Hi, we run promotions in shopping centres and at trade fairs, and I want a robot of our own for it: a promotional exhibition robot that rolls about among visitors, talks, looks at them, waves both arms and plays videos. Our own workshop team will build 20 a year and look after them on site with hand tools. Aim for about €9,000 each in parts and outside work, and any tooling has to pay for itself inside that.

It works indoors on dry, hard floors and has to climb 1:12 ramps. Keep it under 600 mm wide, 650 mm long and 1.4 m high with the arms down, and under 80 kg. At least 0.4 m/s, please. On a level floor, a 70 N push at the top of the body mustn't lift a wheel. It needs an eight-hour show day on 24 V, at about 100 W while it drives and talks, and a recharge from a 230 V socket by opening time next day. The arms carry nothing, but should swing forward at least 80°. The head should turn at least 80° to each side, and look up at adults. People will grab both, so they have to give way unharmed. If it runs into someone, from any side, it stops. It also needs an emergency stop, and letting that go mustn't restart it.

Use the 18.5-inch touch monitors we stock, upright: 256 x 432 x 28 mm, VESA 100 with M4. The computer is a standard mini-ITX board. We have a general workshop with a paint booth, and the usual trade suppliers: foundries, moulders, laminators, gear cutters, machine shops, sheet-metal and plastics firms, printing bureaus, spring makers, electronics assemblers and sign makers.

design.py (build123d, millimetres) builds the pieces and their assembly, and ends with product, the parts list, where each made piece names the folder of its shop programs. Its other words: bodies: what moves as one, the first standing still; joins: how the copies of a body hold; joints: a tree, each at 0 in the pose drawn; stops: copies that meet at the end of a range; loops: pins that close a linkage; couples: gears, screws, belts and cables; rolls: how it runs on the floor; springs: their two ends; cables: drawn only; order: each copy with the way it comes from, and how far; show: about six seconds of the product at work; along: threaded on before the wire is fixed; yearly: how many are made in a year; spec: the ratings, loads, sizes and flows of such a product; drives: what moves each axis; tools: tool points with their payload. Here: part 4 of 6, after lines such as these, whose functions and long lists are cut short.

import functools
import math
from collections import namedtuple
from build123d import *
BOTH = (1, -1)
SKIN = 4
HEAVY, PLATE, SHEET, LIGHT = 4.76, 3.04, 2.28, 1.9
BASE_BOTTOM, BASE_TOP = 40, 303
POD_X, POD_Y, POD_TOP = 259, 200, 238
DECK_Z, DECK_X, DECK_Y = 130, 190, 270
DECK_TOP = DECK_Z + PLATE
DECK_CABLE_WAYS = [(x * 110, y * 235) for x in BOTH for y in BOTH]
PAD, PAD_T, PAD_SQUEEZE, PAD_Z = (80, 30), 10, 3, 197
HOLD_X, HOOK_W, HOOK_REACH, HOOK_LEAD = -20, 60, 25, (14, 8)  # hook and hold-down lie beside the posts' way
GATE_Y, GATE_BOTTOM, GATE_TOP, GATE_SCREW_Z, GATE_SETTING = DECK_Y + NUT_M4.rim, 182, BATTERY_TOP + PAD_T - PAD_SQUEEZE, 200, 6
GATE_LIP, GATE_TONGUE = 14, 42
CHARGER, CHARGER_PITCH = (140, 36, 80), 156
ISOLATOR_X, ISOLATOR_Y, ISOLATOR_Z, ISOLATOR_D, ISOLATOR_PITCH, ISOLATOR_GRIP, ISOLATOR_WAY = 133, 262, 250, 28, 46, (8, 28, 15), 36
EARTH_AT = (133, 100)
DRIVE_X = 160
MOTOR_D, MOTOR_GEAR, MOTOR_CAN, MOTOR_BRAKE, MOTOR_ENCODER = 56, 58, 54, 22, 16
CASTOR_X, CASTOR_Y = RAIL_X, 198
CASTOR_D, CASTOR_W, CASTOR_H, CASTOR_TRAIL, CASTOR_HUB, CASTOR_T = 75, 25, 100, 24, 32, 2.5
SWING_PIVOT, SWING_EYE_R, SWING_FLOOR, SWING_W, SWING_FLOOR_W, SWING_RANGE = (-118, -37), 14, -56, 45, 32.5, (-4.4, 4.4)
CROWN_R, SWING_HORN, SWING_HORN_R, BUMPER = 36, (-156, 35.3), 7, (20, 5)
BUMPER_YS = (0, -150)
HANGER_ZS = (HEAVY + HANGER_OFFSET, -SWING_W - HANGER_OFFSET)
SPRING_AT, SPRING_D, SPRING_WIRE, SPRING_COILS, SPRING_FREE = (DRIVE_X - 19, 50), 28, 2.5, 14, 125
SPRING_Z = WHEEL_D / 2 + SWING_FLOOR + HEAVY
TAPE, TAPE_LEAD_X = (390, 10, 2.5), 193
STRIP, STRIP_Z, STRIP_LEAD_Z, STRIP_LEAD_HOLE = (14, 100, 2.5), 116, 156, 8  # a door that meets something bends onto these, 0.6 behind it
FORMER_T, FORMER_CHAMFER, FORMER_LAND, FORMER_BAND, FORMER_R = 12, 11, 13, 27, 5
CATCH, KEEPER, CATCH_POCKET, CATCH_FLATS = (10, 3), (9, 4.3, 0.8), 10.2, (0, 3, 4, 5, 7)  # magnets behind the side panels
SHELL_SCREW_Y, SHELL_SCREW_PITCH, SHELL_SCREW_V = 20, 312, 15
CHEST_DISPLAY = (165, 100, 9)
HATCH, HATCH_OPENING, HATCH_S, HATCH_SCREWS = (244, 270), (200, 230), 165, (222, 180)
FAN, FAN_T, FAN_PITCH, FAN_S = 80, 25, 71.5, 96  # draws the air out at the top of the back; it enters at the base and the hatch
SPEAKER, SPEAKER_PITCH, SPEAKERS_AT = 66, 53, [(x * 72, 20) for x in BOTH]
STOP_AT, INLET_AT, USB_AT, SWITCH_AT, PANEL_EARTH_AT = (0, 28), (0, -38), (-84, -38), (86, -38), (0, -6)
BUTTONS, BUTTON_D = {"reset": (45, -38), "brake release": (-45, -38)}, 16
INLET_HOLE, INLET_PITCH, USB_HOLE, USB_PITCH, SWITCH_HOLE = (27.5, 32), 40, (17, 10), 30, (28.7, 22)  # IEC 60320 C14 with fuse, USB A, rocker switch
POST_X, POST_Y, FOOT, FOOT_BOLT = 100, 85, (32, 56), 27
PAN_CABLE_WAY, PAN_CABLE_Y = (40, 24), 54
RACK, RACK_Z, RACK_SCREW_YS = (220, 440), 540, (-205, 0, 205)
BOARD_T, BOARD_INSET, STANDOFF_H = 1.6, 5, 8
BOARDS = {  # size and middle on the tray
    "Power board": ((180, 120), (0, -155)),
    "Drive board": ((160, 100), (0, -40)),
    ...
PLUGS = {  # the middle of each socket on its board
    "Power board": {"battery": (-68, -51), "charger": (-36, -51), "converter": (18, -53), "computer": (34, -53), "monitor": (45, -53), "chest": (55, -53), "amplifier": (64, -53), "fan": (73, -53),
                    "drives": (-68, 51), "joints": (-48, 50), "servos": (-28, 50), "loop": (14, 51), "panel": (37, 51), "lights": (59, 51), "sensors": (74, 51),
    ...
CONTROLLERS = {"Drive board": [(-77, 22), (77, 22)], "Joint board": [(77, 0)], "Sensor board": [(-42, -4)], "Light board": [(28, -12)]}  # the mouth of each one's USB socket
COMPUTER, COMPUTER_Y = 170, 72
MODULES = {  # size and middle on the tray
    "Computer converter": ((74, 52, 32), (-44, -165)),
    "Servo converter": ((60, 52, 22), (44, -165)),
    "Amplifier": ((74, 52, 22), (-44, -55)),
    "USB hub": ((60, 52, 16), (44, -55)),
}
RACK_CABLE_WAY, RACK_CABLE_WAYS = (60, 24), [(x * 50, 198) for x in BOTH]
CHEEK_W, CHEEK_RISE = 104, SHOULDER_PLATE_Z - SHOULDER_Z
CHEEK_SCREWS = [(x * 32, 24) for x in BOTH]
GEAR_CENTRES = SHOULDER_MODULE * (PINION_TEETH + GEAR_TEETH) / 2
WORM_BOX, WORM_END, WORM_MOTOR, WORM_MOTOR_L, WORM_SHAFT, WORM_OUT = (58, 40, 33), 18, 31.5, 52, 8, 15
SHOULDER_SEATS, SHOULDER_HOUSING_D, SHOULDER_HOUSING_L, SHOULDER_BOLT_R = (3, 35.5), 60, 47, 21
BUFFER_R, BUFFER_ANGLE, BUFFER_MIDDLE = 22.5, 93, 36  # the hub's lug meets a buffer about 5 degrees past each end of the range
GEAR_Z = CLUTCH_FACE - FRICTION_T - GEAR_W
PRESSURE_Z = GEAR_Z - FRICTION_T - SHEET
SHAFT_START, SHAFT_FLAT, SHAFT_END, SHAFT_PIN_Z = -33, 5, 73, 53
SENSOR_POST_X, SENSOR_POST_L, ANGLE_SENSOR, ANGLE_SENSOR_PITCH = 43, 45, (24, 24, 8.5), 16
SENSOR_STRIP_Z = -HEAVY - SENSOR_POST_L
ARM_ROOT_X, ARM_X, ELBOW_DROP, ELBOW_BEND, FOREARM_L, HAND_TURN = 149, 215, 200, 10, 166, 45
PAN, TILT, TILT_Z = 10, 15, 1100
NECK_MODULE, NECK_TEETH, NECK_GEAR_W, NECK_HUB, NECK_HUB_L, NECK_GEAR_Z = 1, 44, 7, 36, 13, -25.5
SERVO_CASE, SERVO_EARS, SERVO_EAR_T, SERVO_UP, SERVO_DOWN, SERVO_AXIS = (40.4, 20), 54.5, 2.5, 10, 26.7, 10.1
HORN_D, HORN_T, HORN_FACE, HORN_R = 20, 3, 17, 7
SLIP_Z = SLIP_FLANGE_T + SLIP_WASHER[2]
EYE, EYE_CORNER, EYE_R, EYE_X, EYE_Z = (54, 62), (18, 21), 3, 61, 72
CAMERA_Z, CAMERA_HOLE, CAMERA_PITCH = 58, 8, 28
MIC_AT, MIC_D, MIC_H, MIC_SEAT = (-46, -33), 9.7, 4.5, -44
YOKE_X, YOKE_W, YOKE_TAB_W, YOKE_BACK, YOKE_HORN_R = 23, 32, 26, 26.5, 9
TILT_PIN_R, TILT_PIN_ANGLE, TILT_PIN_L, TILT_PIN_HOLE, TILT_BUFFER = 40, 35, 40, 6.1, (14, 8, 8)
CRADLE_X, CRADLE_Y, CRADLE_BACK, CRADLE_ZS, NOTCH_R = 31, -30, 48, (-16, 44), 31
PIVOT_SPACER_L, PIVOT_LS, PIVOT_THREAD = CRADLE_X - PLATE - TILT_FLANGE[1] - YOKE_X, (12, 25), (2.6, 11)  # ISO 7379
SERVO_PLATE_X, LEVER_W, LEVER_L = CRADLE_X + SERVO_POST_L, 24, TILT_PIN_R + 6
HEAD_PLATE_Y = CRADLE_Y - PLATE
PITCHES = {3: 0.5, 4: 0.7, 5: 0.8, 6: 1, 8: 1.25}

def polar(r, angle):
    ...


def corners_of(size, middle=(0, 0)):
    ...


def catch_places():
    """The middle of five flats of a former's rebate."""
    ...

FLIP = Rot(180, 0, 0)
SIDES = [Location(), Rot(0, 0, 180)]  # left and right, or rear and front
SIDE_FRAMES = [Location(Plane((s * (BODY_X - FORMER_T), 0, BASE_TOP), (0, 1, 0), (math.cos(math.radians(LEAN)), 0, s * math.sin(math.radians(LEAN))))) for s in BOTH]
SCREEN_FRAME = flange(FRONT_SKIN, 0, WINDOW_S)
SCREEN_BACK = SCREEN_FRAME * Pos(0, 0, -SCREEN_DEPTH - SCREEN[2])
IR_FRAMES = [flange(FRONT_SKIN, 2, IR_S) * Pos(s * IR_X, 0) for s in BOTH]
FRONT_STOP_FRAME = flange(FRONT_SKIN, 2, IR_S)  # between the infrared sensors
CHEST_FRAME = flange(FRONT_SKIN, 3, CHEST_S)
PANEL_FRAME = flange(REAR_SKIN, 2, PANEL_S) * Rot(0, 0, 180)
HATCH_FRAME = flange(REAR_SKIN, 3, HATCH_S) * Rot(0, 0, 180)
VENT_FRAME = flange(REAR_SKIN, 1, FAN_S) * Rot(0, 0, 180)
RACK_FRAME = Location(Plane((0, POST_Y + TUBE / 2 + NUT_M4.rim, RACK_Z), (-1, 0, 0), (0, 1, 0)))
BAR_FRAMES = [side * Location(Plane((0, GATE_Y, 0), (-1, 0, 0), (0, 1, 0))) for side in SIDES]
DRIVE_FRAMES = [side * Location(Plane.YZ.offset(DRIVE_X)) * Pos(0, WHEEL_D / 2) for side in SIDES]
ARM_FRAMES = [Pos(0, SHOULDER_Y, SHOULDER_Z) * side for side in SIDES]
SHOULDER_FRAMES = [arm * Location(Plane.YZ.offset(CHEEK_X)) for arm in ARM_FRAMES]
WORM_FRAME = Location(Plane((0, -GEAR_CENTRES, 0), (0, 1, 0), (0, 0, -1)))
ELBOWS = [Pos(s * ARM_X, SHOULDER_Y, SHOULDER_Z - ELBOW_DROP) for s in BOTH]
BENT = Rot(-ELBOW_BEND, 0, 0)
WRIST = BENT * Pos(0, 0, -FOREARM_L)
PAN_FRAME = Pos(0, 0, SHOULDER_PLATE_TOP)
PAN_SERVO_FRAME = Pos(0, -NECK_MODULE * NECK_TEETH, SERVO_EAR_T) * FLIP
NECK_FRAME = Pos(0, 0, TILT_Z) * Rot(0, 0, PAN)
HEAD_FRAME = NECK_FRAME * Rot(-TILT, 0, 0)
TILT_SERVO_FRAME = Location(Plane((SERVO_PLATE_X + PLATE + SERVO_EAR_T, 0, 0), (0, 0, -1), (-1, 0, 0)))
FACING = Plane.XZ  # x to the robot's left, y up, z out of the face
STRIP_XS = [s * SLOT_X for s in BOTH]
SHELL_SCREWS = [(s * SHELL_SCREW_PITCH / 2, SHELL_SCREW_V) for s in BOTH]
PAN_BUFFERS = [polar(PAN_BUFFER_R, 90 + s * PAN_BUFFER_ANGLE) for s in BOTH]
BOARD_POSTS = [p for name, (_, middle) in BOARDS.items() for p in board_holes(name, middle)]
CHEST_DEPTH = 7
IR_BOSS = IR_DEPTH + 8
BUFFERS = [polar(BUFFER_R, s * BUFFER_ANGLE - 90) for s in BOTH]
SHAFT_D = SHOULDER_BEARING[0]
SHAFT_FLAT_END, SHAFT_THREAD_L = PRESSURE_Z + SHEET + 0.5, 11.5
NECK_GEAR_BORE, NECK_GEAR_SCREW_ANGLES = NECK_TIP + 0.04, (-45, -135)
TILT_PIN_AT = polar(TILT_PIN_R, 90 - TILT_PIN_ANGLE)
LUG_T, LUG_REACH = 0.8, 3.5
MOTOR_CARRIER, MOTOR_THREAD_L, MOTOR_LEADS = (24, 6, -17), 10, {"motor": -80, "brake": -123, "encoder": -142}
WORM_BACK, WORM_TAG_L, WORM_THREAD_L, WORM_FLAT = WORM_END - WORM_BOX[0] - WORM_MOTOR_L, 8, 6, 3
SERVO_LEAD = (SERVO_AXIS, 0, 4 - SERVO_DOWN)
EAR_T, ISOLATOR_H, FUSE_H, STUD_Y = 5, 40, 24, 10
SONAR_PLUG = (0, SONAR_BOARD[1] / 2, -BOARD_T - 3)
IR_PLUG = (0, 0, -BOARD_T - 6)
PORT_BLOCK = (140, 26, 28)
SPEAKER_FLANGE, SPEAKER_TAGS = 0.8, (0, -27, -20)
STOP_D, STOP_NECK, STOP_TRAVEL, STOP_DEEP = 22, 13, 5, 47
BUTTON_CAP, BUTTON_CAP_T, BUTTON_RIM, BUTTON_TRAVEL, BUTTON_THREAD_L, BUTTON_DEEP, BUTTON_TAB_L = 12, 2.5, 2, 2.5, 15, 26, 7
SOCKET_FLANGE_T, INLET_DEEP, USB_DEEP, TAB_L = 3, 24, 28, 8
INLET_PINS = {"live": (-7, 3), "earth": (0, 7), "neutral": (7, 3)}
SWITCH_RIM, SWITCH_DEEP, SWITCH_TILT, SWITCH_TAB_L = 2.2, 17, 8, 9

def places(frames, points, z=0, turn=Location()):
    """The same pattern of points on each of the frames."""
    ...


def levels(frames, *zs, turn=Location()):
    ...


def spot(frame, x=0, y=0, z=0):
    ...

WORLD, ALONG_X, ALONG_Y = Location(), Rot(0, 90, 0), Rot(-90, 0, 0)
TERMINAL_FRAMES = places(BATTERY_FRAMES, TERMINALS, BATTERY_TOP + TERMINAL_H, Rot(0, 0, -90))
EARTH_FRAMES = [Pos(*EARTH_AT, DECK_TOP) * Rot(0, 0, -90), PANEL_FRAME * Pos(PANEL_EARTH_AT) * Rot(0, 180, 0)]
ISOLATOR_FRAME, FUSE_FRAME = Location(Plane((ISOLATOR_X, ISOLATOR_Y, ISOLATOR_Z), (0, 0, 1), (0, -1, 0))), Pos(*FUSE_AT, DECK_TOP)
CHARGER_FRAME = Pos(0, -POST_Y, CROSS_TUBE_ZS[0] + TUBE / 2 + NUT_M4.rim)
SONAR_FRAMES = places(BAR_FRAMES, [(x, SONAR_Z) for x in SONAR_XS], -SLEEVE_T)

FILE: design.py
TAPE_FRAMES = [*places(BAR_FRAMES, [(0, BASE_BOTTOM - TAPE[1] / 2)], LIGHT), *(side * Location(Plane((POD_X - SKIN, 0, BASE_BOTTOM + TAPE[1]), (0, -1, 0), (-1, 0, 0))) for side in SIDES)]
STRIP_FRAMES = places(BAR_FRAMES, [(x, STRIP_Z) for x in STRIP_XS], LIGHT)
PAD_FRAMES = [frame for side, bar in zip(SIDES, BAR_FRAMES) for frame in (bar * Pos(0, PAD_Z, -PAD_T), side * Pos(HOLD_X, GATE_Y - GATE_TONGUE + PAD[1] / 2 + 1, GATE_TOP - PAD_T))]
AXLE_FRAMES = levels(DRIVE_FRAMES, HEAVY)
SWING_FRAMES = [frame * Pos(s * SWING_PIVOT[0], SWING_PIVOT[1]) for frame, s in zip(DRIVE_FRAMES, BOTH)]
SWING_PIN_FRAMES = levels(SWING_FRAMES, HANGER_ZS[0] + PLATE / 2)
BUMPER_FRAMES = [Pos(s * (DRIVE_X + HEAVY / 2), y, DECK_Z) for s in BOTH for y in BUMPER_YS]
SPRING_FRAMES = [Pos(s * SPRING_AT[0], SPRING_AT[1], SPRING_Z) for s in BOTH]
CASTOR_FRAMES = [Pos(x * CASTOR_X, -y * CASTOR_Y, CASTOR_H) for y in BOTH for x in BOTH]
CASTOR_AXLES = places(CASTOR_FRAMES, [(0, CASTOR_TRAIL)], CASTOR_D / 2 - CASTOR_H, ALONG_X)
RAIL_FRAMES = [Pos(0, SHELL_SCREW_Y, BASE_TOP) * side for side in SIDES]
PANEL_FACES = [SIDE_FRAMES[0] * Pos(0, 0, FORMER_T), SIDE_FRAMES[1] * Pos(0, 0, -FORMER_T)]
SHELL_SCREW_FRAMES, CATCH_FRAMES = ([face * Pos(u, v) * turn for face, turn in zip(PANEL_FACES, (WORLD, FLIP)) for u, v in points] for points in ([(SHELL_SCREW_Y + u, v) for u, v in SHELL_SCREWS], catch_places()))
FOOT_FRAMES = [side * Pos(s * POST_X, POST_Y, DECK_TOP) for side in SIDES for s in BOTH]
BOARD_Z = PLATE + STANDOFF_H
BOARD_FRAMES = {name: RACK_FRAME * Pos(*middle, BOARD_Z) for name, (_, middle) in BOARDS.items()}
MODULE_FRAMES = {name: RACK_FRAME * Pos(middle) * FLIP for name, (_, middle) in MODULES.items()}
COMPUTER_FRAME = RACK_FRAME * Pos(0, COMPUTER_Y, -STANDOFF_H) * FLIP
SPEAKER_FRAMES = places([PANEL_FRAME], SPEAKERS_AT, -SKIN - SPEAKER_FLANGE)
STOP_FRAME, INLET_FRAME, USB_FRAME, SWITCH_FRAME = places([PANEL_FRAME], [STOP_AT, INLET_AT, USB_AT, SWITCH_AT], LIGHT)
STOP_FRAMES = [STOP_FRAME, FRONT_STOP_FRAME]
BUTTON_FRAMES = places([PANEL_FRAME], BUTTONS.values(), LIGHT)
SOCKET_SCREW_FRAMES = [frame * Pos(s * pitch / 2, 0, SOCKET_FLANGE_T) for frame, pitch in ((INLET_FRAME, INLET_PITCH), (USB_FRAME, USB_PITCH)) for s in BOTH]
SPEAKER_SCREW_FRAMES = places(SPEAKER_FRAMES, corners_of((SPEAKER_PITCH, SPEAKER_PITCH)))
ROCKER_FRAME = SWITCH_FRAME * Pos(0, 0, SWITCH_RIM / 2)
FAN_FRAME = VENT_FRAME * Pos(0, 0, -SKIN) * FLIP
ABS_SCREW_FRAMES = places([HATCH_FRAME], corners_of(HATCH_SCREWS), SKIN) + places([FAN_FRAME], corners_of((FAN_PITCH, FAN_PITCH)), -SKIN, FLIP)
HOUSING_FRAMES = [frame * Rot(0, 0, -s * BUFFER_MIDDLE) for frame, s in zip(SHOULDER_FRAMES, BOTH)]
CHEEK_SCREW_FRAMES = [frame * Pos(x, CHEEK_RISE, z) * ALONG_Y for frame in SHOULDER_FRAMES for x, z in CHEEK_SCREWS]
BUFFER_FRAMES = places(HOUSING_FRAMES, BUFFERS, SHOULDER_HOUSING_L) + places([PAN_FRAME], PAN_BUFFERS, -HEAVY, FLIP)
WORM_FRAMES = [frame * WORM_FRAME for frame in SHOULDER_FRAMES]
PINION_FRAMES = places(SHOULDER_FRAMES, [(0, -GEAR_CENTRES)], GEAR_Z)
ARM_ROOTS = [arm * Pos(ARM_ROOT_X, 0) for arm in ARM_FRAMES]
HAND_FRAMES = [elbow * WRIST * Rot(0, 0, s * HAND_TURN) for elbow, s in zip(ELBOWS, BOTH)]
PANNED = PAN_FRAME * Rot(0, 0, PAN)
SERVO_GEAR_FRAME = PAN_FRAME * Pos(0, -NECK_MODULE * NECK_TEETH) * Rot(0, 0, 180 / NECK_TEETH - PAN)
HORN_FRAMES = [SERVO_GEAR_FRAME * Pos(0, 0, SERVO_EAR_T) * FLIP, NECK_FRAME * TILT_SERVO_FRAME]
SLIP_FRAMES = levels(HORN_FRAMES, HORN_FACE)
PIVOT_FRAMES = [NECK_FRAME * side * Location(Plane.YZ.offset(YOKE_X)) for side in SIDES]  # z runs outward from each leg of the yoke
TILT_AXIS, TILT_PIN_FRAME = (*polar(-1, PAN), 0), PIVOT_FRAMES[0] * Pos(TILT_PIN_AT)
TILT_BUFFER_ZS = [x - YOKE_X - TILT_BUFFER[2] / 2 for x in (CRADLE_X - PLATE / 2, TILT_SERVO_FRAME.position.X - HORN_FACE - SLIP_Z - HEAVY / 2)]
SERVO_PLATE_FRAME = HEAD_FRAME * Location(Plane.YZ.offset(SERVO_PLATE_X))
PLATE_FRAME = HEAD_FRAME * Location(FACING.offset(-CRADLE_Y))
EYE_FRAMES = places([PLATE_FRAME], [(s * EYE_X, EYE_Z) for s in BOTH], BOARD_Z)


# ---------------------------------------------------------------- harness

# The leads are drawn side by side; they are bundled, tied to posts and rails every 100 mm and beside each plug, and have slack at panel and hatch and for a battery's way out
BEND_R, PLUG_H = 3.4, 9
LOOM_X, LOOM_Y, LOOM_Z, UNDER_TRAY, OVER_TRAY, ROUND_POST = 102, 138, 242, 300, 785, 124
RED, BLACK, GREY, EARTH = "red plastic", "black plastic", "grey plastic", "green and yellow plastic"


def run(d, finish, *corners, carried_by=()):
    """A cable of straight runs and round bends; its last corners may ride on other bodies."""
    points = [Vector(c) for c in corners]
    bodies = ["chassis"] * (len(points) - len(carried_by)) + list(carried_by)
    ways = [(b - a).normalized() for a, b in zip(points, points[1:])]
    through = [(bodies[0], points[0], ways[0])]
    for body, p, a, b in zip(bodies[1:], points[1:], ways, ways[1:]):
        reach = max(BEND_R * d * math.tan(math.radians(a.get_angle(b)) / 2), d)
        through += [(body, p - a * reach, a), (body, p + b * reach, b)]
    through.append((bodies[-1], points[-1], ways[-1]))
    return {"d": d, "finish": finish, "through": [[body, listed(p), listed(way)] for body, p, way in through]}


def listed(vector):
    return [round(v, 3) for v in vector]


def lead(frame, length, x=0, y=0, z=0):
    """The end of a cable, and its first corner along the frame's z."""
    return [spot(frame, x, y, z), spot(frame, x, y, z + length)]


def socket(board, name, lane=LOOM_Y):
    end = spot(BOARD_FRAMES[board], *PLUGS[board][name], BOARD_T + PLUG_H)
    return [end, Vector(end.X, lane, end.Z)]


def via(corners, *moves):
    """More corners, each of which changes the coordinates that it names."""
    corners = [Vector(c) for c in corners]
    for move in moves:
        corners.append(Vector(*(move.get(axis, v) for axis, v in zip("xyz", corners[-1]))))
    return corners


def joined(corners, other_end, axes):
    """From the corners to the other end's last corner, by one straight run for each group of axes."""
    goal = dict(zip("xyz", Vector(other_end[-1])))
    return via(corners, *({axis: goal[axis] for axis in group} for group in axes.split())) + other_end[-2::-1]


def terminal(module, x, y, lane):
    end = spot(MODULE_FRAMES[module], x, y, MODULES[module][0][2])
    return [end, Vector(end.X, lane, end.Z)]


def port(x, height):
    end = spot(COMPUTER_FRAME, x, -COMPUTER / 2, BOARD_T + PORT_BLOCK[2] / 2)
    return [end, Vector(end.X, end.Y, height)]


def lug_lead(frame, d, length):
    return lead(frame * Pos(LUG_REACH * d, 0, d / 2 + 0.2) * ALONG_X, length)


def stud(frame, high, s, up_to):
    return via([spot(frame, 0, s * STUD_Y, high + 8)], {"z": up_to})


def supply_cables():
    rear_plus, rear_minus, front_plus, front_minus = (lug_lead(frame, 6, 22) for frame in TERMINAL_FRAMES)
    charger = lambda x, z, y: via([spot(CHARGER_FRAME, x, CHARGER[1] / 2, z)], {"y": y})
    inlet = lambda pin, length: lead(INLET_FRAME, -length, *INLET_PINS[pin], -INLET_DEEP - TAB_L)
    isolator = lambda s, length: lead(ISOLATOR_FRAME, length, 0, s * STUD_Y, ISOLATOR_H + 8)
    panel = lambda lane: via(socket("Power board", "panel", lane), {"x": -LOOM_X})
    panel_earth = lug_lead(EARTH_FRAMES[1], 4, 10)
    return [
        run(5, RED, *via(rear_minus, {"y": -20}, {"x": -80, "y": -50}, {"y": -160}), *front_plus[::-1]),
        run(5, RED, *rear_plus, *stud(FUSE_FRAME, FUSE_H, 1, rear_plus[0].Z)[::-1]),
        run(5, RED, *stud(FUSE_FRAME, FUSE_H, -1, ISOLATOR_Z), isolator(1, 1)[0]),
        run(5, RED, *joined(isolator(-1, 64), socket("Power board", "battery", 150), "x z")),
        run(5, BLACK, *joined(via(front_minus, {"y": -10, "z": LOOM_Z}, {"x": 58, "y": 30}, {"y": 104}), socket("Power board", "battery"), "xy z")),
        run(5, BLACK, *joined(charger(-PLUGS["Power board"]["charger"][0], 14, 146), socket("Power board", "charger", 146), "z")),
        run(6, BLACK, *joined(via(inlet("live", 22), {"x": ROUND_POST + 2}, {"z": 335}), charger(45, 335 - CHARGER_FRAME.position.Z, -30), "y x")),
        run(2.5, EARTH, *inlet("earth", 10), spot(PANEL_FRAME, -24, PANEL_EARTH_AT[1], LIGHT - INLET_DEEP - TAB_L - 10), *panel_earth[::-1]),
        run(2.5, EARTH, *joined(via(inlet("earth", 14), {"x": 114}, {"z": LOOM_Z - 36}, {"x": EARTH_AT[0]}), lug_lead(EARTH_FRAMES[0], 4, 12), "y z")),
        run(3.5, BLACK, *joined(lead(SWITCH_FRAME, -20, 0, 5.5, -SWITCH_DEEP - SWITCH_TAB_L), panel(160), "xyz")),
        run(3.5, BLACK, *joined(lead(STOP_FRAME, -16, 5, 0, -STOP_DEEP), panel(148), "x yz")),
        run(3.5, BLACK, *via(lead(FRONT_STOP_FRAME, -16, 5, 0, -STOP_DEEP), {"x": 28, "y": -70, "z": RACK_Z + RACK_CABLE_WAYS[0][1]}, {"y": 136}), *lead(STOP_FRAME, -16, -5, 0, -STOP_DEEP)[::-1]),
        *(run(3.5, BLACK, *joined(lead(frame, -22 + 4 * n, z=-BUTTON_DEEP - BUTTON_TAB_L), panel(152 + 4 * n), "x yz")) for n, frame in enumerate(BUTTON_FRAMES)),
        run(6, RED, *socket("Power board", "drives", 140), *socket("Drive board", "supply", 140)[::-1]),
        run(4, BLACK, *socket("Power board", "loop", 150), *socket("Drive board", "loop", 150)[::-1]),
        run(3, GREY, *socket("Joint board", "lock"), *socket("Drive board", "lock")[::-1]),
        run(4, RED, *joined(via(socket("Power board", "joints", 146), {"x": LOOM_X}), socket("Joint board", "supply", 146), "z x")),
        run(3, RED, *joined(via(socket("Power board", "sensors", 130), {"x": -LOOM_X}), socket("Sensor board", "supply", 130), "z x")),
        run(4.5, RED, *joined(via(socket("Power board", "lights", 142), {"x": -LOOM_X - 6}), socket("Light board", "supply", 142), "z x")),
        *(run(4.5, RED, *joined(via(socket("Power board", "converter", LOOM_Y + 5 * n), {"z": UNDER_TRAY - 5 * n}), terminal("Computer converter", 25 - 15 * n, 19, 40), "xy z")) for n in (0, 1)),
        run(4, RED, *joined(via(socket("Power board", "servos"), {"z": UNDER_TRAY + 8}), terminal("Servo converter", 10, 19, 45), "xy z")),
        run(4, RED, *joined(via(terminal("Servo converter", 10, -19, 45), {"x": -ROUND_POST}, {"y": LOOM_Y}), socket("Joint board", "servo supply"), "z x")),
    ]


def drive_cables():
    cables = []
    for side, s, drive, shoulder, worm in zip(("left", "right"), BOTH, DRIVE_FRAMES, SHOULDER_FRAMES, WORM_FRAMES):
        for (name, z), d, lane in zip(MOTOR_LEADS.items(), (6, 3, 4.5), (158, 164, 169)):
            start = via([spot(drive, 0, MOTOR_D / 2, z)], {"z": LOOM_Z}, {"y": lane}, *([{"x": s * (LOOM_X - 8)}] if name != "motor" else []))
            cables.append(run(d, BLACK, *joined(start, socket("Drive board", f"{side} {name}", lane), "xz" if name == "motor" else "z x")[::-1], carried_by=[f"{side} swing arm"]))
        tags = via([spot(worm, WORM_BACK - 2.4, 0, -WORM_BOX[2] / 2)], {"z": 695}, {"x": s * ROUND_POST}, {"y": 154})
        cables.append(run(3.5, BLACK, *joined(tags, socket("Joint board", f"{side} motor", 154), "z x")))
        sensor = via([spot(shoulder, 0, -ANGLE_SENSOR[1] / 2, SENSOR_STRIP_Z + ANGLE_SENSOR[2] / 2)], {"z": OVER_TRAY}, {"y": 130})
        cables.append(run(3, GREY, *joined(sensor, socket("Joint board", f"{side} angle", 130), "xz")))
    pan = via([spot(PAN_FRAME * PAN_SERVO_FRAME, *SERVO_LEAD)], {"x": 46}, {"y": PAN_CABLE_Y}, {"x": 3}, {"z": OVER_TRAY + 12}, {"y": 134})
    return cables + [run(3, BLACK, *joined(pan, socket("Joint board", "pan", 134), "xz"))]


def sensor_cables():
    cables = []
    for n, frame in enumerate(SONAR_FRAMES):
        end = spot(frame, *SONAR_PLUG)
        x, y = min(DECK_CABLE_WAYS, key=lambda p: math.dist(p, (end.X, end.Y)))
        lane, s = 128 + 3.5 * (n // 4 * 2 + n % 2), math.copysign(1, x)
        start = via([end], {"z": 104 - 4 * (n % 2)}, {"x": x + 4 * (n % 2) - 2, "y": y}, {"z": 194 + 4 * (n % 2)}, {"x": s * (140 + 4 * (n % 2))}, {"y": lane}, {"x": s * (LOOM_X + 13)})
        cables.append(run(3, GREY, *joined(start, socket("Sensor board", f"sonar {n + 1}", lane), "z x")))
    for side, s, frame in zip(("left", "right"), BOTH, IR_FRAMES):
        start = via(lead(frame * Pos(0, 0, -IR_BOSS), -16, *IR_PLUG), {"x": s * 35, "y": -70, "z": RACK_Z + RACK_CABLE_WAYS[0][1]}, {"y": 146})
        cables.append(run(3, GREY, *joined(start, socket("Sensor board", f"{side} infrared", 146), "xz")))
    for n, frame in enumerate(TAPE_FRAMES):
        start = via([spot(frame, (-1) ** n * TAPE_LEAD_X, TAPE[1] / 2, 1.6)], {"z": LOOM_Z - 6})
        start = via(start, {"y": 172 + 3 * n}) if n < 2 else start
        cables.append(run(2.5, BLACK, *joined(via(start, {"x": -LOOM_X + 3 * n, "y": 172 + 3 * n}), socket("Light board", f"tape {n + 1}", 172 + 3 * n), "z x")))
    for n, frame in enumerate(STRIP_FRAMES):
        start, lane = lead(frame, -22, y=STRIP_LEAD_Z - STRIP_Z), 186 + 4 * n
        start = via(start, {"z": 202 + 4 * n}, {"x": math.copysign(155, start[0].X)}, {"y": lane}, {"z": LOOM_Z + 4 * n})
        cables.append(run(3.5, BLACK, *joined(start, socket("Power board", f"strip {n + 1}", lane), "x z")))
    return cables


def computer_cables():
    monitor = lambda x: lead(SCREEN_BACK, -40, x, 110)
    chest = lambda x: lead(CHEST_FRAME, -24, x, 0, -CHEST_DEPTH - CHEST_DISPLAY[2])
    twelve = lambda name, lane: via(socket("Power board", name), {"z": UNDER_TRAY}, {"y": lane})
    cables = [
        run(4.5, RED, *joined(twelve("computer", 30), port(34, 718), "z y")),
        run(4, RED, *joined(twelve("monitor", -50), monitor(-45), "z y")),
        run(3, RED, *joined(via(twelve("chest", -50), {"z": 390}, {"x": 24, "y": -100}), chest(24), "yz")),
        run(3, RED, *joined(twelve("amplifier", 26), terminal("Amplifier", -10, 19, 26), "x z")),
        run(2.5, BLACK, *joined(via(socket("Power board", "fan", 154), {"x": -LOOM_X - 10}), lead(FAN_FRAME * Pos(0, FAN / 2, FAN_T - 2) * ALONG_Y, 20), "z xy")),
        run(4, GREY, *joined(terminal("USB hub", 15, -19, -40), monitor(-59), "z y")),
        run(5, BLACK, *joined(via(port(24, 722), {"y": -60}), monitor(-24), "z y")),
        run(4, BLACK, *joined(port(14, 732), chest(-14), "y z")),
        run(3, GREY, *joined(port(-34, 712), terminal("Amplifier", 10, -19, 38), "y z")),
        run(4, GREY, *joined(port(44, 716), terminal("USB hub", 0, -19, 34), "y z")),
        run(4, GREY, *joined(via(lead(USB_FRAME, -22, 0, 0, -USB_DEEP), {"x": 56, "z": RACK_Z + RACK_CABLE_WAYS[0][1]}), port(-56, RACK_Z + RACK_CABLE_WAYS[0][1]), "y")),
    ]
    for n, frame in enumerate(SPEAKER_FRAMES):
        start = via([spot(frame, *SPEAKER_TAGS)], {"z": 688}, {"y": 158 + 4 * n}, {"x": ROUND_POST + 8})
        cables.append(run(3, BLACK, *joined(start, terminal("Amplifier", -25, 6 * n, 56), "z y x")))
    mouths = [spot(BOARD_FRAMES[board], *mouth, BOARD_T + 6) for board, some in CONTROLLERS.items() for mouth in some]
    for n, mouth in enumerate(mouths):
        cables.append(run(3.5, GREY, *joined(terminal("USB hub", 10 * n - 20, 19, 50 - 4 * n), via([mouth], {"x": math.copysign(ROUND_POST, mouth.X)}), "x y z")))
    return cables


def head_cables():
    """Four leads rise through the neck, twist in its bore, and bend on the tilt axis."""
    eye = lambda k, name, length: lead(EYE_FRAMES[k], -length, *PLUGS["Eye board"][name], -PLUG_H)
    inside = lambda *points: [spot(HEAD_FRAME, *p) for p in points]
    cables = []
    for d, finish, (x, y), start, axes, end in (
        (4, GREY, (0, -4), port(0, OVER_TRAY - 15), "xy", inside((0, 22, CAMERA_Z), (0, HEAD_PLATE_Y, CAMERA_Z))),
        (2.5, BLACK, (-4.5, 0), port(7, OVER_TRAY - 22), "xy", inside((-5, 24, 30), (-56, 24, 30), (-56, -14, -22), (*MIC_AT, -22), (*MIC_AT, MIC_SEAT + MIC_H))),
        (3.5, BLACK, (0, 4), via(socket("Light board", "eyes", 142), {"z": OVER_TRAY + 6}, {"x": 0}), "y", inside((0, 16, 46), (EYE_X, 16, EYE_Z)) + eye(0, "in", 1)[:1]),
        (3, BLACK, (4.5, 0), via(socket("Joint board", "tilt"), {"z": OVER_TRAY}, {"x": 4.5}), "y", inside((5, 26, 54), (86, -17, 56), (86, -17, -22), (TILT_SERVO_FRAME.position.X - SERVO_LEAD[2], 0, -22)) + [spot(HEAD_FRAME * TILT_SERVO_FRAME, *SERVO_LEAD)]),
    ):
        rise = via(start, {axis: v for axis, v in zip("xy", (x, y)) if axis in axes}, {"z": TILT_Z})
        cables.append(run(d, finish, *rise, *end, carried_by=["neck"] + ["head"] * len(end)))
    return cables + [run(3, BLACK, *eye(0, "out", 20), *eye(1, "in", 20)[::-1], carried_by=["head"] * 4)]


# ---------------------------------------------------------------- the list of pieces

DARK_BLUE, PALE_BLUE, FRAME_GREY = "#1c4878 paint", "#62a8d4 paint", "dark grey paint"
STEEL, SHEET_ALUMINIUM, BAR_ALUMINIUM = "mild steel S235", "aluminium 5052-H32", "aluminium 6061-T6"
MADE = {
    (STEEL, FRAME_GREY): ["Deck", "Side rail", "Mid rail", "Upright", "Top deck", "Battery strap", "Isolator plate", "Hanger", "Left swing arm", "Right swing arm", "Spring seat",
                          "Front post", "Rear post", "Cross tube", "Charger tube", "Side tube", "Post foot", "Shoulder plate", "Rear panel"],
    (STEEL, "zinc steel"): ["Battery gate", "Shell rail", "Shell tab", "Shoulder cheek", "Pressure washer", "Yoke", "Tilt cradle", "Slip cap", "Tilt lever"],
    (SHEET_ALUMINIUM, "aluminium"): ["Battery tray", "Sensor bar", "Screen bracket", "Electronics tray", "Sensor strip", "Head plate", "Servo plate"],
    (BAR_ALUMINIUM, "aluminium"): ["Wheel housing", "Shoulder housing", "Shoulder spacer", "Arm hub", "Arm spine", "Pan housing", "Pan spacer", "Neck gear", "Neck collar"],
    (BAR_ALUMINIUM, "black"): ["Neck tube"],
    ("spring steel", "zinc steel"): ["Wheel spring"],
    ("steel C45", "blackened steel"): ["Wheel axle", "Shoulder pinion", "Pivot spacer", "Brake sleeve", "Slip hub"],
    ("alloy steel 42CrMo4", "blackened steel"): ["Shoulder shaft"],  # from bar that is sold quenched and tempered
    ("brass C360", "brass"): ["Shoulder gear", "Servo gear"],
    ("ABS", DARK_BLUE): ["Base cover", "Front door", "Rear door", "Pod wall", "Front skin", "Rear skin", "Side panel", "Hatch"],
    ("ABS", PALE_BLUE): ["Base former", "Pod lid", "Left former", "Right former", "Screen bezel"],
    ("ABS", BLACK): ["Speaker baffle", "Battery mat", "Pod stay", "Seam strip"],
    ("PA12", DARK_BLUE): ["Upper arm", "Shoulder plug", "Forearm"],
    ("PA12", PALE_BLUE): ["Chest bezel", "Sensor bezel", "Head front", "Head back"],
    ("PA12", "white paint"): ["Hand"],
    ("PA12", BLACK): ["Neck shield"],
    ("PA12", "#2aa6b4 plastic"): ["Left eye", "Right eye"],
    ("acrylic", "#2c3138 plastic"): ["Face"],
    ("rubber", "black rubber"): ["Sensor sleeve"],
    ("foam", "black foam"): ["Screen gasket", "Battery pad"],
    ("FR4", "green"): list(BOARDS),
    ("FR4", "black"): ["Eye board"],
}
STANDARD = {  # a screw in metal that has no lock nut is set with medium threadlocker, except at the terminals and where it passes through ABS, which threadlocker cracks
    "ISO7380 M4x8": ["Monitor screw", "Strip screw", "Pan servo screw"],
    "ISO7380 M4x10": ["Earth screw", "Worm motor screw"],
    "ISO7380 M4x12": ["Bar screw", "Gate screw", "Charger screw", "Shoulder housing screw", "Pan housing screw", "Panel screw", "Guard screw"],
    "ISO7380 M4x16": ["Isolator screw", "Fuse holder screw", "Tray screw", "Hatch screw", "Fan screw"],
    "ISO7380 M5x16": ["Cover screw", "Shell screw", "Screen bracket screw", "Cheek screw"],
    "ISO7380 M5x20": ["Battery tray screw", "Rail screw"],
    "ISO7380 M6x10": ["Terminal screw"],
    "ISO7380 M6x16": ["Wheel screw"],
    "ISO7380 M8x45": ["Castor bolt"],
    "ISO4762 M3x20": ["Collar screw"],
    "ISO4762 M4x10": ["Wheel housing screw"],
    "ISO4762 M4x35": ["Hand screw"],
    "ISO4762 M6x100": ["Arm screw"],
    "ISO4762 M8x20": ["Foot bolt"],
    "ISO10642 M3x10": ["Inlet screw"],
    "ISO10642 M3x25": ["Slip screw"],
    "ISO10642 M5x12": ["Wheel motor screw"],
    "ISO7045 M3x6": ["Board screw", "Computer screw", "Module screw", "Angle sensor screw", "Tilt servo screw", "Servo post screw", "Cradle screw", "Eye screw", "Head back screw"],
    "ISO7045 M3x8": ["Camera screw"],
    "ISO7045 M3x10": ["Yoke screw", "USB screw"],
    "ISO7045 M3x12": ["Speaker screw"],
    "TAPPING 2.9x9.5": ["Chest display screw", "Infrared screw", "Head front screw", "Shield screw"],
    "TAPPING 3.9x9.5": ["Stay screw"],
    "TAPPING 3.9x16": ["Hub screw"],
    "ISO4026 M4x5": ["Neck gear screw"],
    "ISO4026 M5x6": ["Pinion screw"],
    "ISO4032 M4": ["Hand nut"],
    "ISO4035 M12x1": ["Clutch nut"],
    "ISO10511 M3": ["Socket nut", "Speaker nut"],
    "ISO10511 M4": ["Earth nut", "Isolator nut", "Fuse holder nut", "Fan nut", "Guard nut"],
    "ISO7040 M5": ["Cheek nut"],
    "ISO7040 M6": ["Pivot nut", "Tilt pin nut"],
    "ISO7040 M8": ["Castor nut", "Foot nut"],
    "ISO7089 M4": ["Keeper"],
    "ISO7089 M6": ["Arm washer", "Pivot washer"],
    f"FOOT {BUMPER[0]}x{BUMPER[1]}": ["Swing bumper"],
    f"MAGNET {CATCH[0]}x{CATCH[1]}": ["Panel magnet", "Door magnet"],
    "BEARING 6004": ["Wheel bearing inner", "Wheel bearing outer"],
    "BEARING 6001": ["Shoulder bearing inner", "Shoulder bearing outer"],
    "BEARING 698": ["Floating bearing inner", "Floating bearing outer"],
}


def bought(name, material, finish, grams, threads=()):
    return {"bought": name, "material": material, "finish": finish, "grams": grams, **({"threads": list(threads)} if threads else {})}


def threads(d, points, z0, z1, male=False):
    return [{"male": male, "d": d, "pitch": PITCHES[d], "from": [x, y, z0], "to": [x, y, z1]} for x, y in points]


def circlip_entry(name, grams):
    return {**bought(name, "spring steel", "blackened steel", grams), "flexible": True}


def rivet_nut(size, kind, grams):
    end = size.rim - size.length
    return bought(f"blind rivet nut M{size.d}, {kind}, steel", "zinc steel", "zinc steel", grams, threads(size.d, [(0, 0)], end + size.thread, end))


def dowel(d, length, grams):
    return bought(f"hardened dowel pin {d} m6 x {length}, steel, ISO 8734", "hardened steel, 60 HRC", "ground steel", grams)


def shoulder_screw(length, grams):
    return bought(f"shoulder screw 8 x {length}, M6, ISO 7379, 12.9", "alloy steel 12.9", "blackened steel", grams, threads(6, [(0, 0)], -PIVOT_THREAD[0], -PIVOT_THREAD[1], True))


def standoff(d, length, stud_l, grams):
    return bought(f"male-female hexagon standoff M{d} x {length} + {stud_l}, brass", "brass", "brass", grams, threads(d, [(0, 0)], 0, -stud_l, True) + threads(d, [(0, 0)], length, length - 2 * d))


PLANNED = {"Shoulder shaft": {"threads": [{"male": True, "d": SHAFT_D, "pitch": 1, "from": [0, 0, SHAFT_START], "to": [0, 0, PRESSURE_Z]}, *threads(6, [(0, 0)], SHAFT_END, SHAFT_END - SHAFT_THREAD_L)]}}
WHEEL_MOTOR = "brushless planetary gear motor 24 V 60 W, 50:1, 60 rpm, 8 N m, with keyed shaft, Hall sensors, encoder and spring-applied brake 0.15 N m, 24 V 5 W"
WORM_MOTOR_UNIT = "worm gear motor 24 V 0.6 A, 3.5 N m at 10 rpm, with 8 mm shaft"
SERVO = "hobby servo standard 65 g, digital, 270 deg, 3.2 N m, with position feedback wire and 20 mm disc horn"
DRIVE_WHEEL = "dished drive wheel 160 x 40, rubber on aluminium, bore 15 with keyway"
CASTOR = "swivel castor 75 x 25, 100 high, plate 77 x 67, for 75 kg"
STOP_BUTTON = "latching emergency stop button 24 V 5 A, for a 22 mm hole, twist release"
ISOLATOR = "battery isolator switch 48 V 100 A, with key"
PUSH_BUTTON = "panel push button 16 mm, momentary, flush, 3 A"
SWITCH = "snap-in power switch with rocker, 2-pole, 24 V 16 A, for a cut-out 28.7 x 22"
MONITOR = "open-frame touch monitor 18.5 inch 12 V 20 W, VESA 100"
CHEST_UNIT = "display module 7 inch 12 V 4 W, HDMI"
INFRARED = "infrared range sensor 5 V 0.15 W"
FAN_UNIT = "axial fan 80 x 80 x 25, 12 V, 64 m3/h"


# ---------------------------------------------------------------- order of assembly

UP, DOWN, LEFT, RIGHT, BACK, FRONT = (0, 0, 1), (0, 0, -1), (1, 0, 0), (-1, 0, 0), (0, 1, 0), (0, -1, 0)


def some(name, count=1, lot=0):
    """The copies of a piece in one of its lots: 0 is the left, or the rear, and 1 the right, or the front."""
    return [f"{name}-{lot * count + n + 1}" for n in range(count)]


def one(lot, *names):
    return [f"{name}-{lot + 1}" for name in names]


def put(copies, way, travel, frame=WORLD):
    return {"put": copies, "from": listed(spot(frame, *way) - frame.position), "travel": travel}


def built(name, first, steps, way, travel, frame=WORLD):
    """A group that is put together aside, and then fitted."""
    return [{"group": name, "steps": [{"put": first}, *steps]}, put([f"@{name}"], way, travel, frame)]


SWING_ARMS = ["Left swing arm-1", "Right swing arm-1"]


def wheel_drive_steps(k):
    f = DRIVE_FRAMES[k]
    ring = lambda n: one(2 * k + n, "Wheel bearing inner", "Wheel bearing outer")
    axle = built(f"axle {k + 1}", one(k, "Wheel axle"), [put(ring(0), DOWN, 20, f), put(ring(1), UP, 65, f), put(one(k, "Wheel key"), BACK, 10, f)], UP, 60, f)
    hub = built(f"wheel unit {k + 1}", one(k, "Wheel housing"), [*axle, put(one(k, "Wheel circlip"), UP, 55, f)], UP, 40, f)
    drive = built(f"wheel drive {k + 1}", [SWING_ARMS[k]], [
        put(one(2 * k, "Spring seat"), UP, 15), put(one(2 * k, "Swing bush"), UP, 15, f), put(one(2 * k + 1, "Swing bush"), DOWN, 15, f),
        put(one(k, "Wheel motor", "Wheel motor shaft"), DOWN, 90, f), put(some("Wheel motor screw", 4, k), UP, 20, f), put(one(k, "Motor key"), LEFT, 10, f), *hub, put(some("Wheel housing screw", 4, k), UP, 70, f),
        put(one(k, "Wheel centre", "Wheel tyre"), UP, 50, f), put(one(k, "Wheel washer"), UP, 10, f), put(one(k, "Wheel screw"), UP, 25, f), put(one(k, "Wheel spring"), UP, 15)], DOWN, 170)
    return [*drive, put(one(k, "Swing pin"), UP, 70, f), put(one(k, "Swing circlip"), DOWN, 15, f)]

def sideways(copies, rise, s):
    """From between the frame's plates: up or down, and then out at one side."""
    return {"put": copies, "path": [[0, 0, rise], [s * 180, 0, 0]]}


def base_steps():
    steps = [{"put": ["Deck-1"]}, put(some("Hanger", 4) + ["Spring seat-2", "Spring seat-4"], DOWN, 20), put(some("Side rail", 2), UP, 30), put(some("Mid rail", 2), UP, 30),
             put(some("Upright", 4) + some("Battery strap", 2), UP, 30), put(["Isolator plate-1"], BACK, 20), put(["Top deck-1"], UP, 40),
             put(some("Deck rivet nut", 8) + some("Swing bumper", 4), DOWN, 20), put(some("Rail rivet nut", 6) + some("Deck bush", 4) + ["Deck edging-1"], UP, 15),
             *(put(some("Cover rivet nut", 2, k) + some("Bar rivet nut", 2, k) + some("Gate rivet nut", 2, k), BACK, 15, f) for k, f in enumerate(SIDES)),
             *wheel_drive_steps(0), *wheel_drive_steps(1), put(some("Castor spacer", 16), DOWN, 130), *(put(one(n, "Castor plate", "Castor fork", "Castor wheel"), DOWN, 130) for n in range(4)),
             put(some("Castor bolt", 16), DOWN, 145), put(some("Castor nut", 16), UP, 20), put(["Earth screw-1"], DOWN, 130), sideways(["Earth lug-1"], 45, 1), sideways(["Earth nut-1"], 45, 1),
             put(["Fuse holder-1"], UP, 170), put(some("Fuse holder screw", 2), UP, 170), put(some("Fuse holder nut", 2), DOWN, 130),
             put(["Isolator-1", "Isolator key-1"], FRONT, 45), put(some("Isolator screw", 2), FRONT, 60), put(some("Isolator nut", 2), BACK, 15)]
    for k in (0, 1):
        steps += built(f"battery tray {k + 1}", one(k, "Battery tray"), [put(one(k, "Battery mat"), UP, 80)], DOWN, 130)
    steps.append(put(some("Battery tray screw", 8), DOWN, 130))
    for k, f in enumerate(BAR_FRAMES):
        steps += built(f"sensor bar {k + 1}", one(k, "Sensor bar"), [put(some("Sensor sleeve", 4, k), DOWN, 10, f), put(some("Sonar", 4, k), DOWN, 20, f), put(one(k, "Underglow tape") + some("Contact strip", 2, k), UP, 10, f)], UP, 40, f)
        steps.append(put(some("Bar screw", 2, k), UP, 15, f))
    cover = [step for k, f in enumerate(SIDES) for step in (put(one(k, "Base former"), LEFT, 20, f), put(one(k, "Pod wall"), LEFT, 20, f), put(one(k, "Pod lid"), LEFT, 20, f),
                                                            put(some("Pod stay", 2, k), RIGHT, 20, f), put(one(k + 2, "Underglow tape"), DOWN, 20))]
    return steps + [*built("base cover", ["Base cover-1"], [put(some("Rail limiter", 6), UP, 10), *cover], UP, 280), put(some("Stay screw", 4), DOWN, 130), put(some("Shell rail", 2), UP, 20), put(some("Rail screw", 6), UP, 25),
                    *(put(some("Shell rivet nut", 2, k), UP, 15, SHELL_SCREW_FRAMES[2 * k]) for k in (0, 1))]


DOORS = ["Rear door-1", "Front door-1"]


def battery_steps(k):
    """The batteries go in last, with the robot on its wheels."""
    f = BAR_FRAMES[k]
    return [*built(f"battery {k + 1}", one(k, "Battery"), [put(some(name, 2, k), UP, 25) for name in ("Terminal lug", "Terminal screw", "Terminal boot")], UP, 220, f),
            {"group": f"gate {k + 1}", "steps": [{"put": one(k, "Battery gate")}, put(one(2 * k, "Battery pad"), DOWN, 20, f), put(one(2 * k + 1, "Battery pad"), DOWN, 8)]},
            {"put": [f"@gate {k + 1}"], "path": [[0, 0, PAD_SQUEEZE], listed(spot(SIDES[k], y=GATE_TONGUE + 20))]}, put(some("Gate screw", 2, k), UP, 15, f),
            *built(f"door {k + 1}", [DOORS[k]], [put(some("Door limiter", 2, k), UP, 10, f), put(some("Door magnet", 2, k), DOWN, 10, f)], UP, 40, f), put(some("Cover screw", 2, k), UP, 20, f)]


def shoulder_steps(k):
    f = SHOULDER_FRAMES[k]
    ring = lambda n: one(2 * k + n, "Shoulder bearing inner", "Shoulder bearing outer")
    housing = built(f"shoulder housing {k + 1}", one(k, "Shoulder housing"), [put(some("Buffer dowel", 2, k), UP, 20, f), put(some("Buffer", 2, k), UP, 15, f)], UP, 15, f)
    clutch = [one(2 * k, "Friction washer"), one(k, "Shoulder gear"), one(2 * k + 1, "Friction washer"), one(k, "Pressure washer"), one(2 * k, "Disc spring"), one(2 * k + 1, "Disc spring"), one(k, "Clutch nut"), one(k, "Angle magnet")]
    strip = built(f"angle sensor {k + 1}", one(k, "Sensor strip"), [put(one(k, "Angle sensor"), UP, 10, f), put(some("Angle sensor screw", 2, k), DOWN, 12, f)], DOWN, 20, f)
    return built(f"shoulder {k + 1}", one(k, "Shoulder cheek"), [
        *housing, put(some("Shoulder housing screw", 5, k), DOWN, 15, f), put(one(k, "Worm motor", "Worm motor shaft"), UP, 25, f), put(some("Worm motor screw", 4, k), DOWN, 15, f),
        put(one(k, "Shoulder pinion"), DOWN, 20, f), put(one(k, "Pinion screw"), LEFT, 30, f), put(one(k, "Shoulder shaft"), DOWN, 100, f),
        # Each bearing is pressed onto the shaft by its inner ring, while its outer ring slides into the housing
        put(ring(0), UP, 75, f), put(one(k, "Shoulder spacer"), UP, 70, f), put(ring(1), UP, 45, f), put(one(k, "Shoulder bore circlip"), UP, 40, f), put(one(k, "Shoulder shaft circlip"), UP, 40, f),
        put(one(k, "Drive pin"), LEFT, 50, f), *(put(piece, DOWN, 30, f) for piece in clutch), put(some("Sensor post", 2, k), DOWN, 15, f), *strip, put(some("Strip screw", 2, k), DOWN, 15, f)], UP, 140, f)


def slip_clutch_steps(k, driven):
    stack = [one(k, "Slip hub"), one(2 * k, "Slip washer"), [driven], one(2 * k + 1, "Slip washer"), one(k, "Slip spring"), one(k, "Slip cap"), some("Slip screw", 4, k)]
    return [put(copies, UP, 30, SLIP_FRAMES[k]) for copies in stack]


CROSS_TUBES = [some("Cross tube", 2), ["Cross tube-3", "Charger tube-1"]]


def body_steps():
    ring = lambda n: one(n, "Pan bearing inner", "Pan bearing outer")
    neck = built("neck", ["Neck tube-1"], [put(ring(1), DOWN, 65), put(["Pan spacer-1"], DOWN, 55), put(ring(0), DOWN, 40), put(["Pan shaft circlip-1"], DOWN, 35)], UP, 70)
    pan = built("pan unit", ["Pan housing-1"], [*neck, put(["Pan bore circlip-1"], UP, 115)], UP, 40)
    frame = built("body frame", ["Shoulder plate-1"], [
        put(some("Front post", 2) + some("Rear post", 2), DOWN, 20), put(some("Post foot", 4), DOWN, 20), put(CROSS_TUBES[0], BACK, 30), put(CROSS_TUBES[1], FRONT, 30),
        *(put(some("Side tube", 2, k), LEFT, 30, f) for k, f in enumerate(SIDES)), put(some("Tray rivet nut", 6), BACK, 15), *(put(some("Screen rivet nut", 2, k), LEFT, 15, f) for k, f in enumerate(SIDES)),
        put(some("Charger rivet nut", 2) + ["Pan edging-1"], UP, 15), put(["Charger-1"], FRONT, 40), put(some("Charger screw", 2), UP, 15), put(some("Buffer dowel", 2, 2), DOWN, 20), put(some("Buffer", 2, 2), DOWN, 15),
        *pan, put(some("Pan housing screw", 4), DOWN, 20), put(["Neck gear-1"], DOWN, 30), put(["Pan stop pin-1"], BACK, 12, PANNED),
        *(put(one(n, "Neck gear screw"), LEFT, 15, PANNED * Rot(0, 0, a)) for n, a in enumerate(NECK_GEAR_SCREW_ANGLES)), put(["Cable bush-2"], DOWN, 15),
        put(["Servo case-1", "Servo horn-1"], UP, 25), put(some("Pan servo screw", 4), UP, 35), *slip_clutch_steps(0, "Servo gear-1"),
        *shoulder_steps(0), *shoulder_steps(1), put(some("Cheek screw", 4), UP, 20), *(sideways(some("Cheek nut", 2, k), -12, s) for k, s in enumerate(BOTH))], UP, 200)
    f = RACK_FRAME
    tray = built("electronics", ["Electronics tray-1"], [
        put(some("Tray edging", 2) + some("Board standoff", len(BOARD_POSTS)), UP, 12, f), put(one(0, *BOARDS), UP, 15, f), put(some("Board screw", len(BOARD_POSTS)), UP, 12, f), put(some("Computer standoff", 4), DOWN, 12, f),
        put(one(0, "Computer", *MODULES), DOWN, 20, f), put(some("Computer screw", 4) + some("Module screw", 8), DOWN, 45, f)], UP, 90, f)
    screen = built("screen", ["Monitor-1", "Monitor glass-1"], [put(["Screen bracket-1"], DOWN, 20, SCREEN_BACK), put(some("Monitor screw", 4), DOWN, 15, SCREEN_BACK)], FRONT, 80)
    bolts = [{"put": [f"Foot bolt-{n}" for n in pair], "path": [[0, 0, -28], [-s * 10, 0, 0], [0, 0, -110]]} for s, pair in zip(BOTH, ((1, 4), (2, 3)))]  # up between battery tray and hanger
    return [*frame, *bolts, put(some("Foot nut", 4), UP, 30), *tray, put(some("Tray screw", 6), UP, 20, f), *screen,
            *(put(some("Screen bracket screw", 2, k), LEFT, 20, f) for k, f in enumerate(SIDES))]


CATCHES = len(CATCH_FLATS)


def shell_steps():
    skins = [put(["Screen bezel-1"], DOWN, 15, SCREEN_FRAME), put(["Screen gasket-1"], DOWN, 15, SCREEN_FRAME), put(["Chest bezel-1"], DOWN, 15, CHEST_FRAME),
             put(["Chest display-1", "Chest glass-1"], DOWN, 15, CHEST_FRAME), put(some("Chest display screw", 4), DOWN, 15, CHEST_FRAME), put(some("Sensor bezel", 2), DOWN, 15, IR_FRAMES[0]),
             *(put(one(k, "Infrared sensor", "Infrared lens"), DOWN, 20, IR_FRAMES[0]) for k in (0, 1)), put(some("Infrared screw", 4), DOWN, 15, IR_FRAMES[0]),
             put(["Stop body-2", "Stop head-2"], UP, 20, FRONT_STOP_FRAME), put(["Stop nut-2"], DOWN, 20, FRONT_STOP_FRAME), put(["Stop contacts-2"], DOWN, 20, FRONT_STOP_FRAME),
             put(["Seam strip-1"], DOWN, 15), put(["Left former-1"], LEFT, 20), put(["Rear skin-1"], RIGHT, 20), put(["Right former-1"], RIGHT, 20), put(some("Shell tab", 4), DOWN, 10, PANEL_FRAME), put(some("Shell tab", 4, 1), DOWN, 10, HATCH_FRAME),
             *(put(some("Panel magnet", CATCHES, k), UP, 15, SHELL_SCREW_FRAMES[2 * k]) for k in (0, 1))]
    f = VENT_FRAME
    skins += [put(["Fan frame-1", "Fan rotor-1"], DOWN, 15, f), *(put(some("Fan nut", 2, k) + some("Guard nut", 2, k), way, 15, f) for k, way in enumerate((LEFT, RIGHT))),
              put(some("Wide washer", 4, 1), UP, 10, f), put(some("Fan screw", 4), UP, 20, f), put(["Fan guard-1"], DOWN, 15, f), put(some("Guard screw", 4), DOWN, 20, f)]
    sides = []
    for k, f in enumerate(SHELL_SCREW_FRAMES[::2]):
        sides += [*built(f"side {k + 1}", one(k, "Side panel"), [put(some("Keeper", CATCHES, k) + some("Shell limiter", 2, k), DOWN, 10, f)], UP, 40, f), put(some("Shell screw", 2, k), UP, 20, f)]
    f = PANEL_FRAME
    panel = built("rear panel", ["Rear panel-1"], [
        put(["Stop body-1", "Stop head-1"], UP, 20, f), put(["Stop nut-1"], DOWN, 20, f), put(["Stop contacts-1"], DOWN, 20, f), put(["Mains inlet-1", "USB socket-1"], UP, 40, f),
        *(put(one(n, "Button body", "Button cap"), UP, 40, f) for n in (0, 1)), put(some("Button nut", 2), DOWN, 40, f),
        put(["Switch housing-1", "Switch rocker-1"], UP, 35, f), put(some("Inlet screw", 2) + some("USB screw", 2) + some("Speaker screw", 8) + ["Earth screw-2"], UP, 15, f),
        put(some("Speaker baffle", 2) + ["Earth lug-2"], DOWN, 15, f), put(some("Speaker", 2), DOWN, 15, f), put(some("Socket nut", 4) + some("Speaker nut", 8) + ["Earth nut-2"], DOWN, 45, f)], UP, 60, f)
    return [*built("body shell", ["Front skin-1"], skins, UP, 790), *sides, *panel, put(some("Panel screw", 4), UP, 15, PANEL_FRAME),
            *(put(copies, UP, 20, HATCH_FRAME) for copies in (["Hatch-1"], some("Wide washer", 4), some("Hatch screw", 4)))]


def head_steps():
    f = HEAD_FRAME
    left, right = PIVOT_FRAMES
    cradle = built("cradle", ["Tilt cradle-1"], [put(one(0, "Tilt bearing inner", "Tilt bearing outer"), LEFT, 15, f), put(some("Servo post", 3), LEFT, 15, f)], FRONT, 80, f)
    brake = built("tilt brake", ["Brake sleeve-1"], [put([piece], DOWN, 15, right) for piece in ("Tilt washer-2", "Tilt spring-1")], UP, 20, right)
    pin = built("tilt pin", ["Tilt pin-1"], [put(["Tilt buffer-2"], DOWN, 50, left), put(["Tilt buffer-1"], DOWN, 25, left)], UP, 60, left)
    drive = built("tilt drive", ["Servo plate-1"], [put(["Servo case-2", "Servo horn-2"], LEFT, 25, f), put(some("Tilt servo screw", 4), LEFT, 40, f), *slip_clutch_steps(1, "Tilt lever-1")], LEFT, 45, f)
    unit = built("tilt unit", ["Yoke-1"], [
        *cradle, put(some("Pivot spacer", 2), DOWN, 40, f), put(one(0, "Floating bearing inner", "Floating bearing outer"), UP, 15, left), put(["Pivot screw-1"], UP, 30, left),
        put(["Pivot washer-1"], DOWN, 12, left), put(["Pivot nut-1"], DOWN, 12, left),
        # The brake's screw takes its nut while the spring is still free, and draws it down from outside
        put(["Tilt washer-1"], UP, 15, right), *brake, put(["Brake screw-1"], UP, 45, right), put(["Pivot washer-2"], DOWN, 12, right), put(["Pivot nut-2"], DOWN, 12, right),
        *pin, put(["Tilt pin nut-1"], DOWN, 12, left), *drive, put(some("Servo post screw", 3), LEFT, 40, f), put(["Neck shield-1"], DOWN, 70), put(some("Shield screw", 2), UP, 50)], UP, 45)
    carrier = built("head carrier", ["Head plate-1"], [
        put(some("Eye standoff", 4), FRONT, 12, f), put(some("Eye board", 2) + ["Camera-1"], FRONT, 15, f), put(some("Eye screw", 4), FRONT, 12, f), put(some("Camera screw", 2), BACK, 12, f)], UP, 60, f)
    front = built("head front", ["Head front-1"], [put(["Microphone-1"], UP, 15, f), *built("face", ["Face-1"], [put(["Left eye-1", "Right eye-1"], BACK, 35, f)], FRONT, 20, f)], FRONT, 70, f)
    return [put(["Neck collar-1"], UP, 120), put(some("Collar screw", 4), UP, 40), put(["Bellows-1"], UP, 90), *unit, put(some("Yoke screw", 4), UP, 50), put(["Cable bush-1"], UP, 15),
            *carrier, put(some("Cradle screw", 4), FRONT, 12, f), *front, put(some("Head front screw", 4), BACK, 15, f), put(["Head back-1"], BACK, 90, f), put(some("Head back screw", 4), BACK, 80, f)]


def arm_steps(k):
    f, hand = SHOULDER_FRAMES[k], HAND_FRAMES[k]
    arm = built(f"arm {k + 1}", one(k, "Upper arm"), [
        put(one(k, "Arm hub"), DOWN, 90, f), put(some("Hub screw", 4, k), DOWN, 45, f), put(one(k, "Arm spine"), DOWN, 230), put(one(k, "Arm pin"), UP, 60, f), put(one(k, "Forearm"), DOWN, 250, BENT),
        put(one(k, "Hand"), DOWN, 80, BENT), put(one(k, "Hand nut"), BACK, 20, hand), put(one(k, "Hand screw"), FRONT, 45, hand)], UP, 70, f)
    return [*arm, put(one(k, "Arm washer"), UP, 40, f), put(one(k, "Arm screw"), UP, 130, f), put(one(k, "Shoulder plug"), UP, 25, f)]


def pairs(how, first, second, lots):
    return [[f"{first}-{a}", f"{second}-{b}", how] for a, b in lots]


def joins():
    alike, both_to_one = [(1, 1), (2, 2)], [(1, 1), (2, 1)]
    into = lambda count, per: [(n + 1, n // per + 1) for n in range(count)]
    posts = ["Rear post-1", "Rear post-2", "Front post-1", "Front post-2"]
    uprights = some("Upright", 4)
    welds = [[piece, "Deck-1"] for piece in (*some("Side rail", 2), *some("Mid rail", 2), *some("Battery strap", 2), *some("Hanger", 4), "Spring seat-2", "Spring seat-4")]
    welds += [[upright, piece] for upright, k in zip(uprights, (1, 2, 2, 1)) for piece in (f"Side rail-{k}", "Top deck-1")] + [[mid, side] for mid in some("Mid rail", 2) for side in some("Side rail", 2)]
    welds += [list(pair) for pair in zip(some("Battery strap", 2), some("Mid rail", 2))]
    welds += [["Isolator plate-1", "Upright-1"], ["Spring seat-1", SWING_ARMS[0]], ["Spring seat-3", SWING_ARMS[1]]]
    welds += [[post, piece] for n, post in enumerate(posts) for piece in (f"Post foot-{n + 1}", "Shoulder plate-1", *CROSS_TUBES[n // 2], *some("Side tube", 2, n in (1, 2)))]
    cemented = [[skin, former] for skin in ("Front skin-1", "Rear skin-1") for former in ("Left former-1", "Right former-1", "Seam strip-1")]
    cemented += [[magnet, former] for k, former in enumerate(("Left former-1", "Right former-1")) for magnet in some("Panel magnet", CATCHES, k)]
    cemented += [[piece, "Front skin-1"] for piece in ("Screen bezel-1", "Chest bezel-1", *some("Sensor bezel", 2))] + [[tab, "Rear skin-1"] for tab in some("Shell tab", 8)]
    cemented += [["Screen gasket-1", "Screen bezel-1"], ["Face-1", "Head front-1"], ["Microphone-1", "Head front-1"], ["Left eye-1", "Face-1"], ["Right eye-1", "Face-1"]]
    cemented += [[piece, door] for k, door in enumerate(DOORS) for piece in some("Door limiter", 2, k) + some("Door magnet", 2, k)]
    hosts = {"Deck": ["Deck-1"] * 8, "Rail": ["Top deck-1"] * 6, "Cover": ["Top deck-1"] * 4, "Bar": uprights, "Gate": uprights, "Shell": sorted(some("Shell rail", 2) * 2),
             "Charger": ["Charger tube-1"] * 2, "Screen": sorted(posts[2:] * 2, reverse=True), "Tray": sorted(posts[:2] * 3, reverse=True)}
    # A gate's screws press both its foam pads 3 onto the battery; the deck's bay guides it sideways, and the strap keeps its inner end down
    return [
        *([*pair, "weld"] for pair in welds), *([*pair, "glue"] for pair in cemented),
        *([f"{use} rivet nut-{n + 1}", host, "crimp"] for use, held_by in hosts.items() for n, host in enumerate(held_by)),
        *pairs("glue", "Keeper", "Side panel", into(2 * CATCHES, CATCHES)), *pairs("magnet", "Keeper", "Panel magnet", into(2 * CATCHES, 1)), *pairs("glue", "Battery pad", "Battery gate", into(4, 2)),
        *pairs("magnet", "Door magnet", "Battery gate", into(4, 2)), *pairs("glue", "Rail limiter", "Base cover", into(6, 6)), *pairs("glue", "Shell limiter", "Side panel", into(4, 2)),
        *pairs("glue", "Pod stay", "Pod wall", into(4, 2)), *pairs("press", "Terminal boot", "Battery", into(4, 2)),
        *([bush, arm, "press"] for k, arm in enumerate(SWING_ARMS) for bush in some("Swing bush", 2, k)), *pairs("snap", "Swing circlip", "Swing pin", alike),
        *pairs("snap", "Deck bush", "Deck", into(4, 4)), ["Deck edging-1", "Deck-1", "snap"], *pairs("snap", "Tray edging", "Electronics tray", both_to_one), ["Pan edging-1", "Shoulder plate-1", "snap"],
        *pairs("press", "Buffer dowel", "Shoulder housing", into(4, 2)), *pairs("press", "Buffer dowel", "Shoulder plate", [(5, 1), (6, 1)]), *pairs("glue", "Buffer", "Buffer dowel", into(6, 1)),
        *pairs("glue", "Base former", "Base cover", both_to_one), *pairs("glue", "Pod wall", "Base former", alike), *pairs("glue", "Pod lid", "Pod wall", alike), *pairs("glue", "Pod lid", "Base former", alike),
        *pairs("glue", "Sensor sleeve", "Sensor bar", into(8, 4)), *pairs("press", "Sonar", "Sensor sleeve", into(8, 1)), *pairs("glue", "Battery mat", "Battery tray", alike),
        *pairs("glue", "Underglow tape", "Sensor bar", alike), *pairs("glue", "Underglow tape", "Pod wall", [(3, 1), (4, 2)]),
        *pairs("glue", "Contact strip", "Sensor bar", into(4, 2)), *pairs("glue", "Swing bumper", "Deck", into(4, 4)), *pairs("glue", "Tilt buffer", "Tilt pin", both_to_one),
        *pairs("press", "Wheel bearing inner", "Wheel axle", into(4, 2)), *pairs("press", "Shoulder bearing inner", "Shoulder shaft", into(4, 2)),
        *pairs("press", "Pan bearing inner", "Neck tube", both_to_one), ["Tilt bearing outer-1", "Tilt cradle-1", "press"],
        *pairs("snap", "Wheel circlip", "Wheel housing", alike), *pairs("snap", "Shoulder bore circlip", "Shoulder housing", alike), *pairs("snap", "Shoulder shaft circlip", "Shoulder shaft", alike),
        ["Pan bore circlip-1", "Pan housing-1", "snap"], ["Pan shaft circlip-1", "Neck tube-1", "snap"],
        *pairs("press", "Drive pin", "Shoulder shaft", alike), *pairs("glue", "Angle magnet", "Shoulder shaft", alike), *pairs("press", "Arm pin", "Arm spine", alike), *pairs("snap", "Shoulder plug", "Upper arm", alike),
        *pairs("press", "Cable bush", "Neck tube", both_to_one), ["Pan stop pin-1", "Neck gear-1", "press"], ["Bellows-1", "Neck collar-1", "press"], ["Switch housing-1", "Rear panel-1", "snap"],
    ]
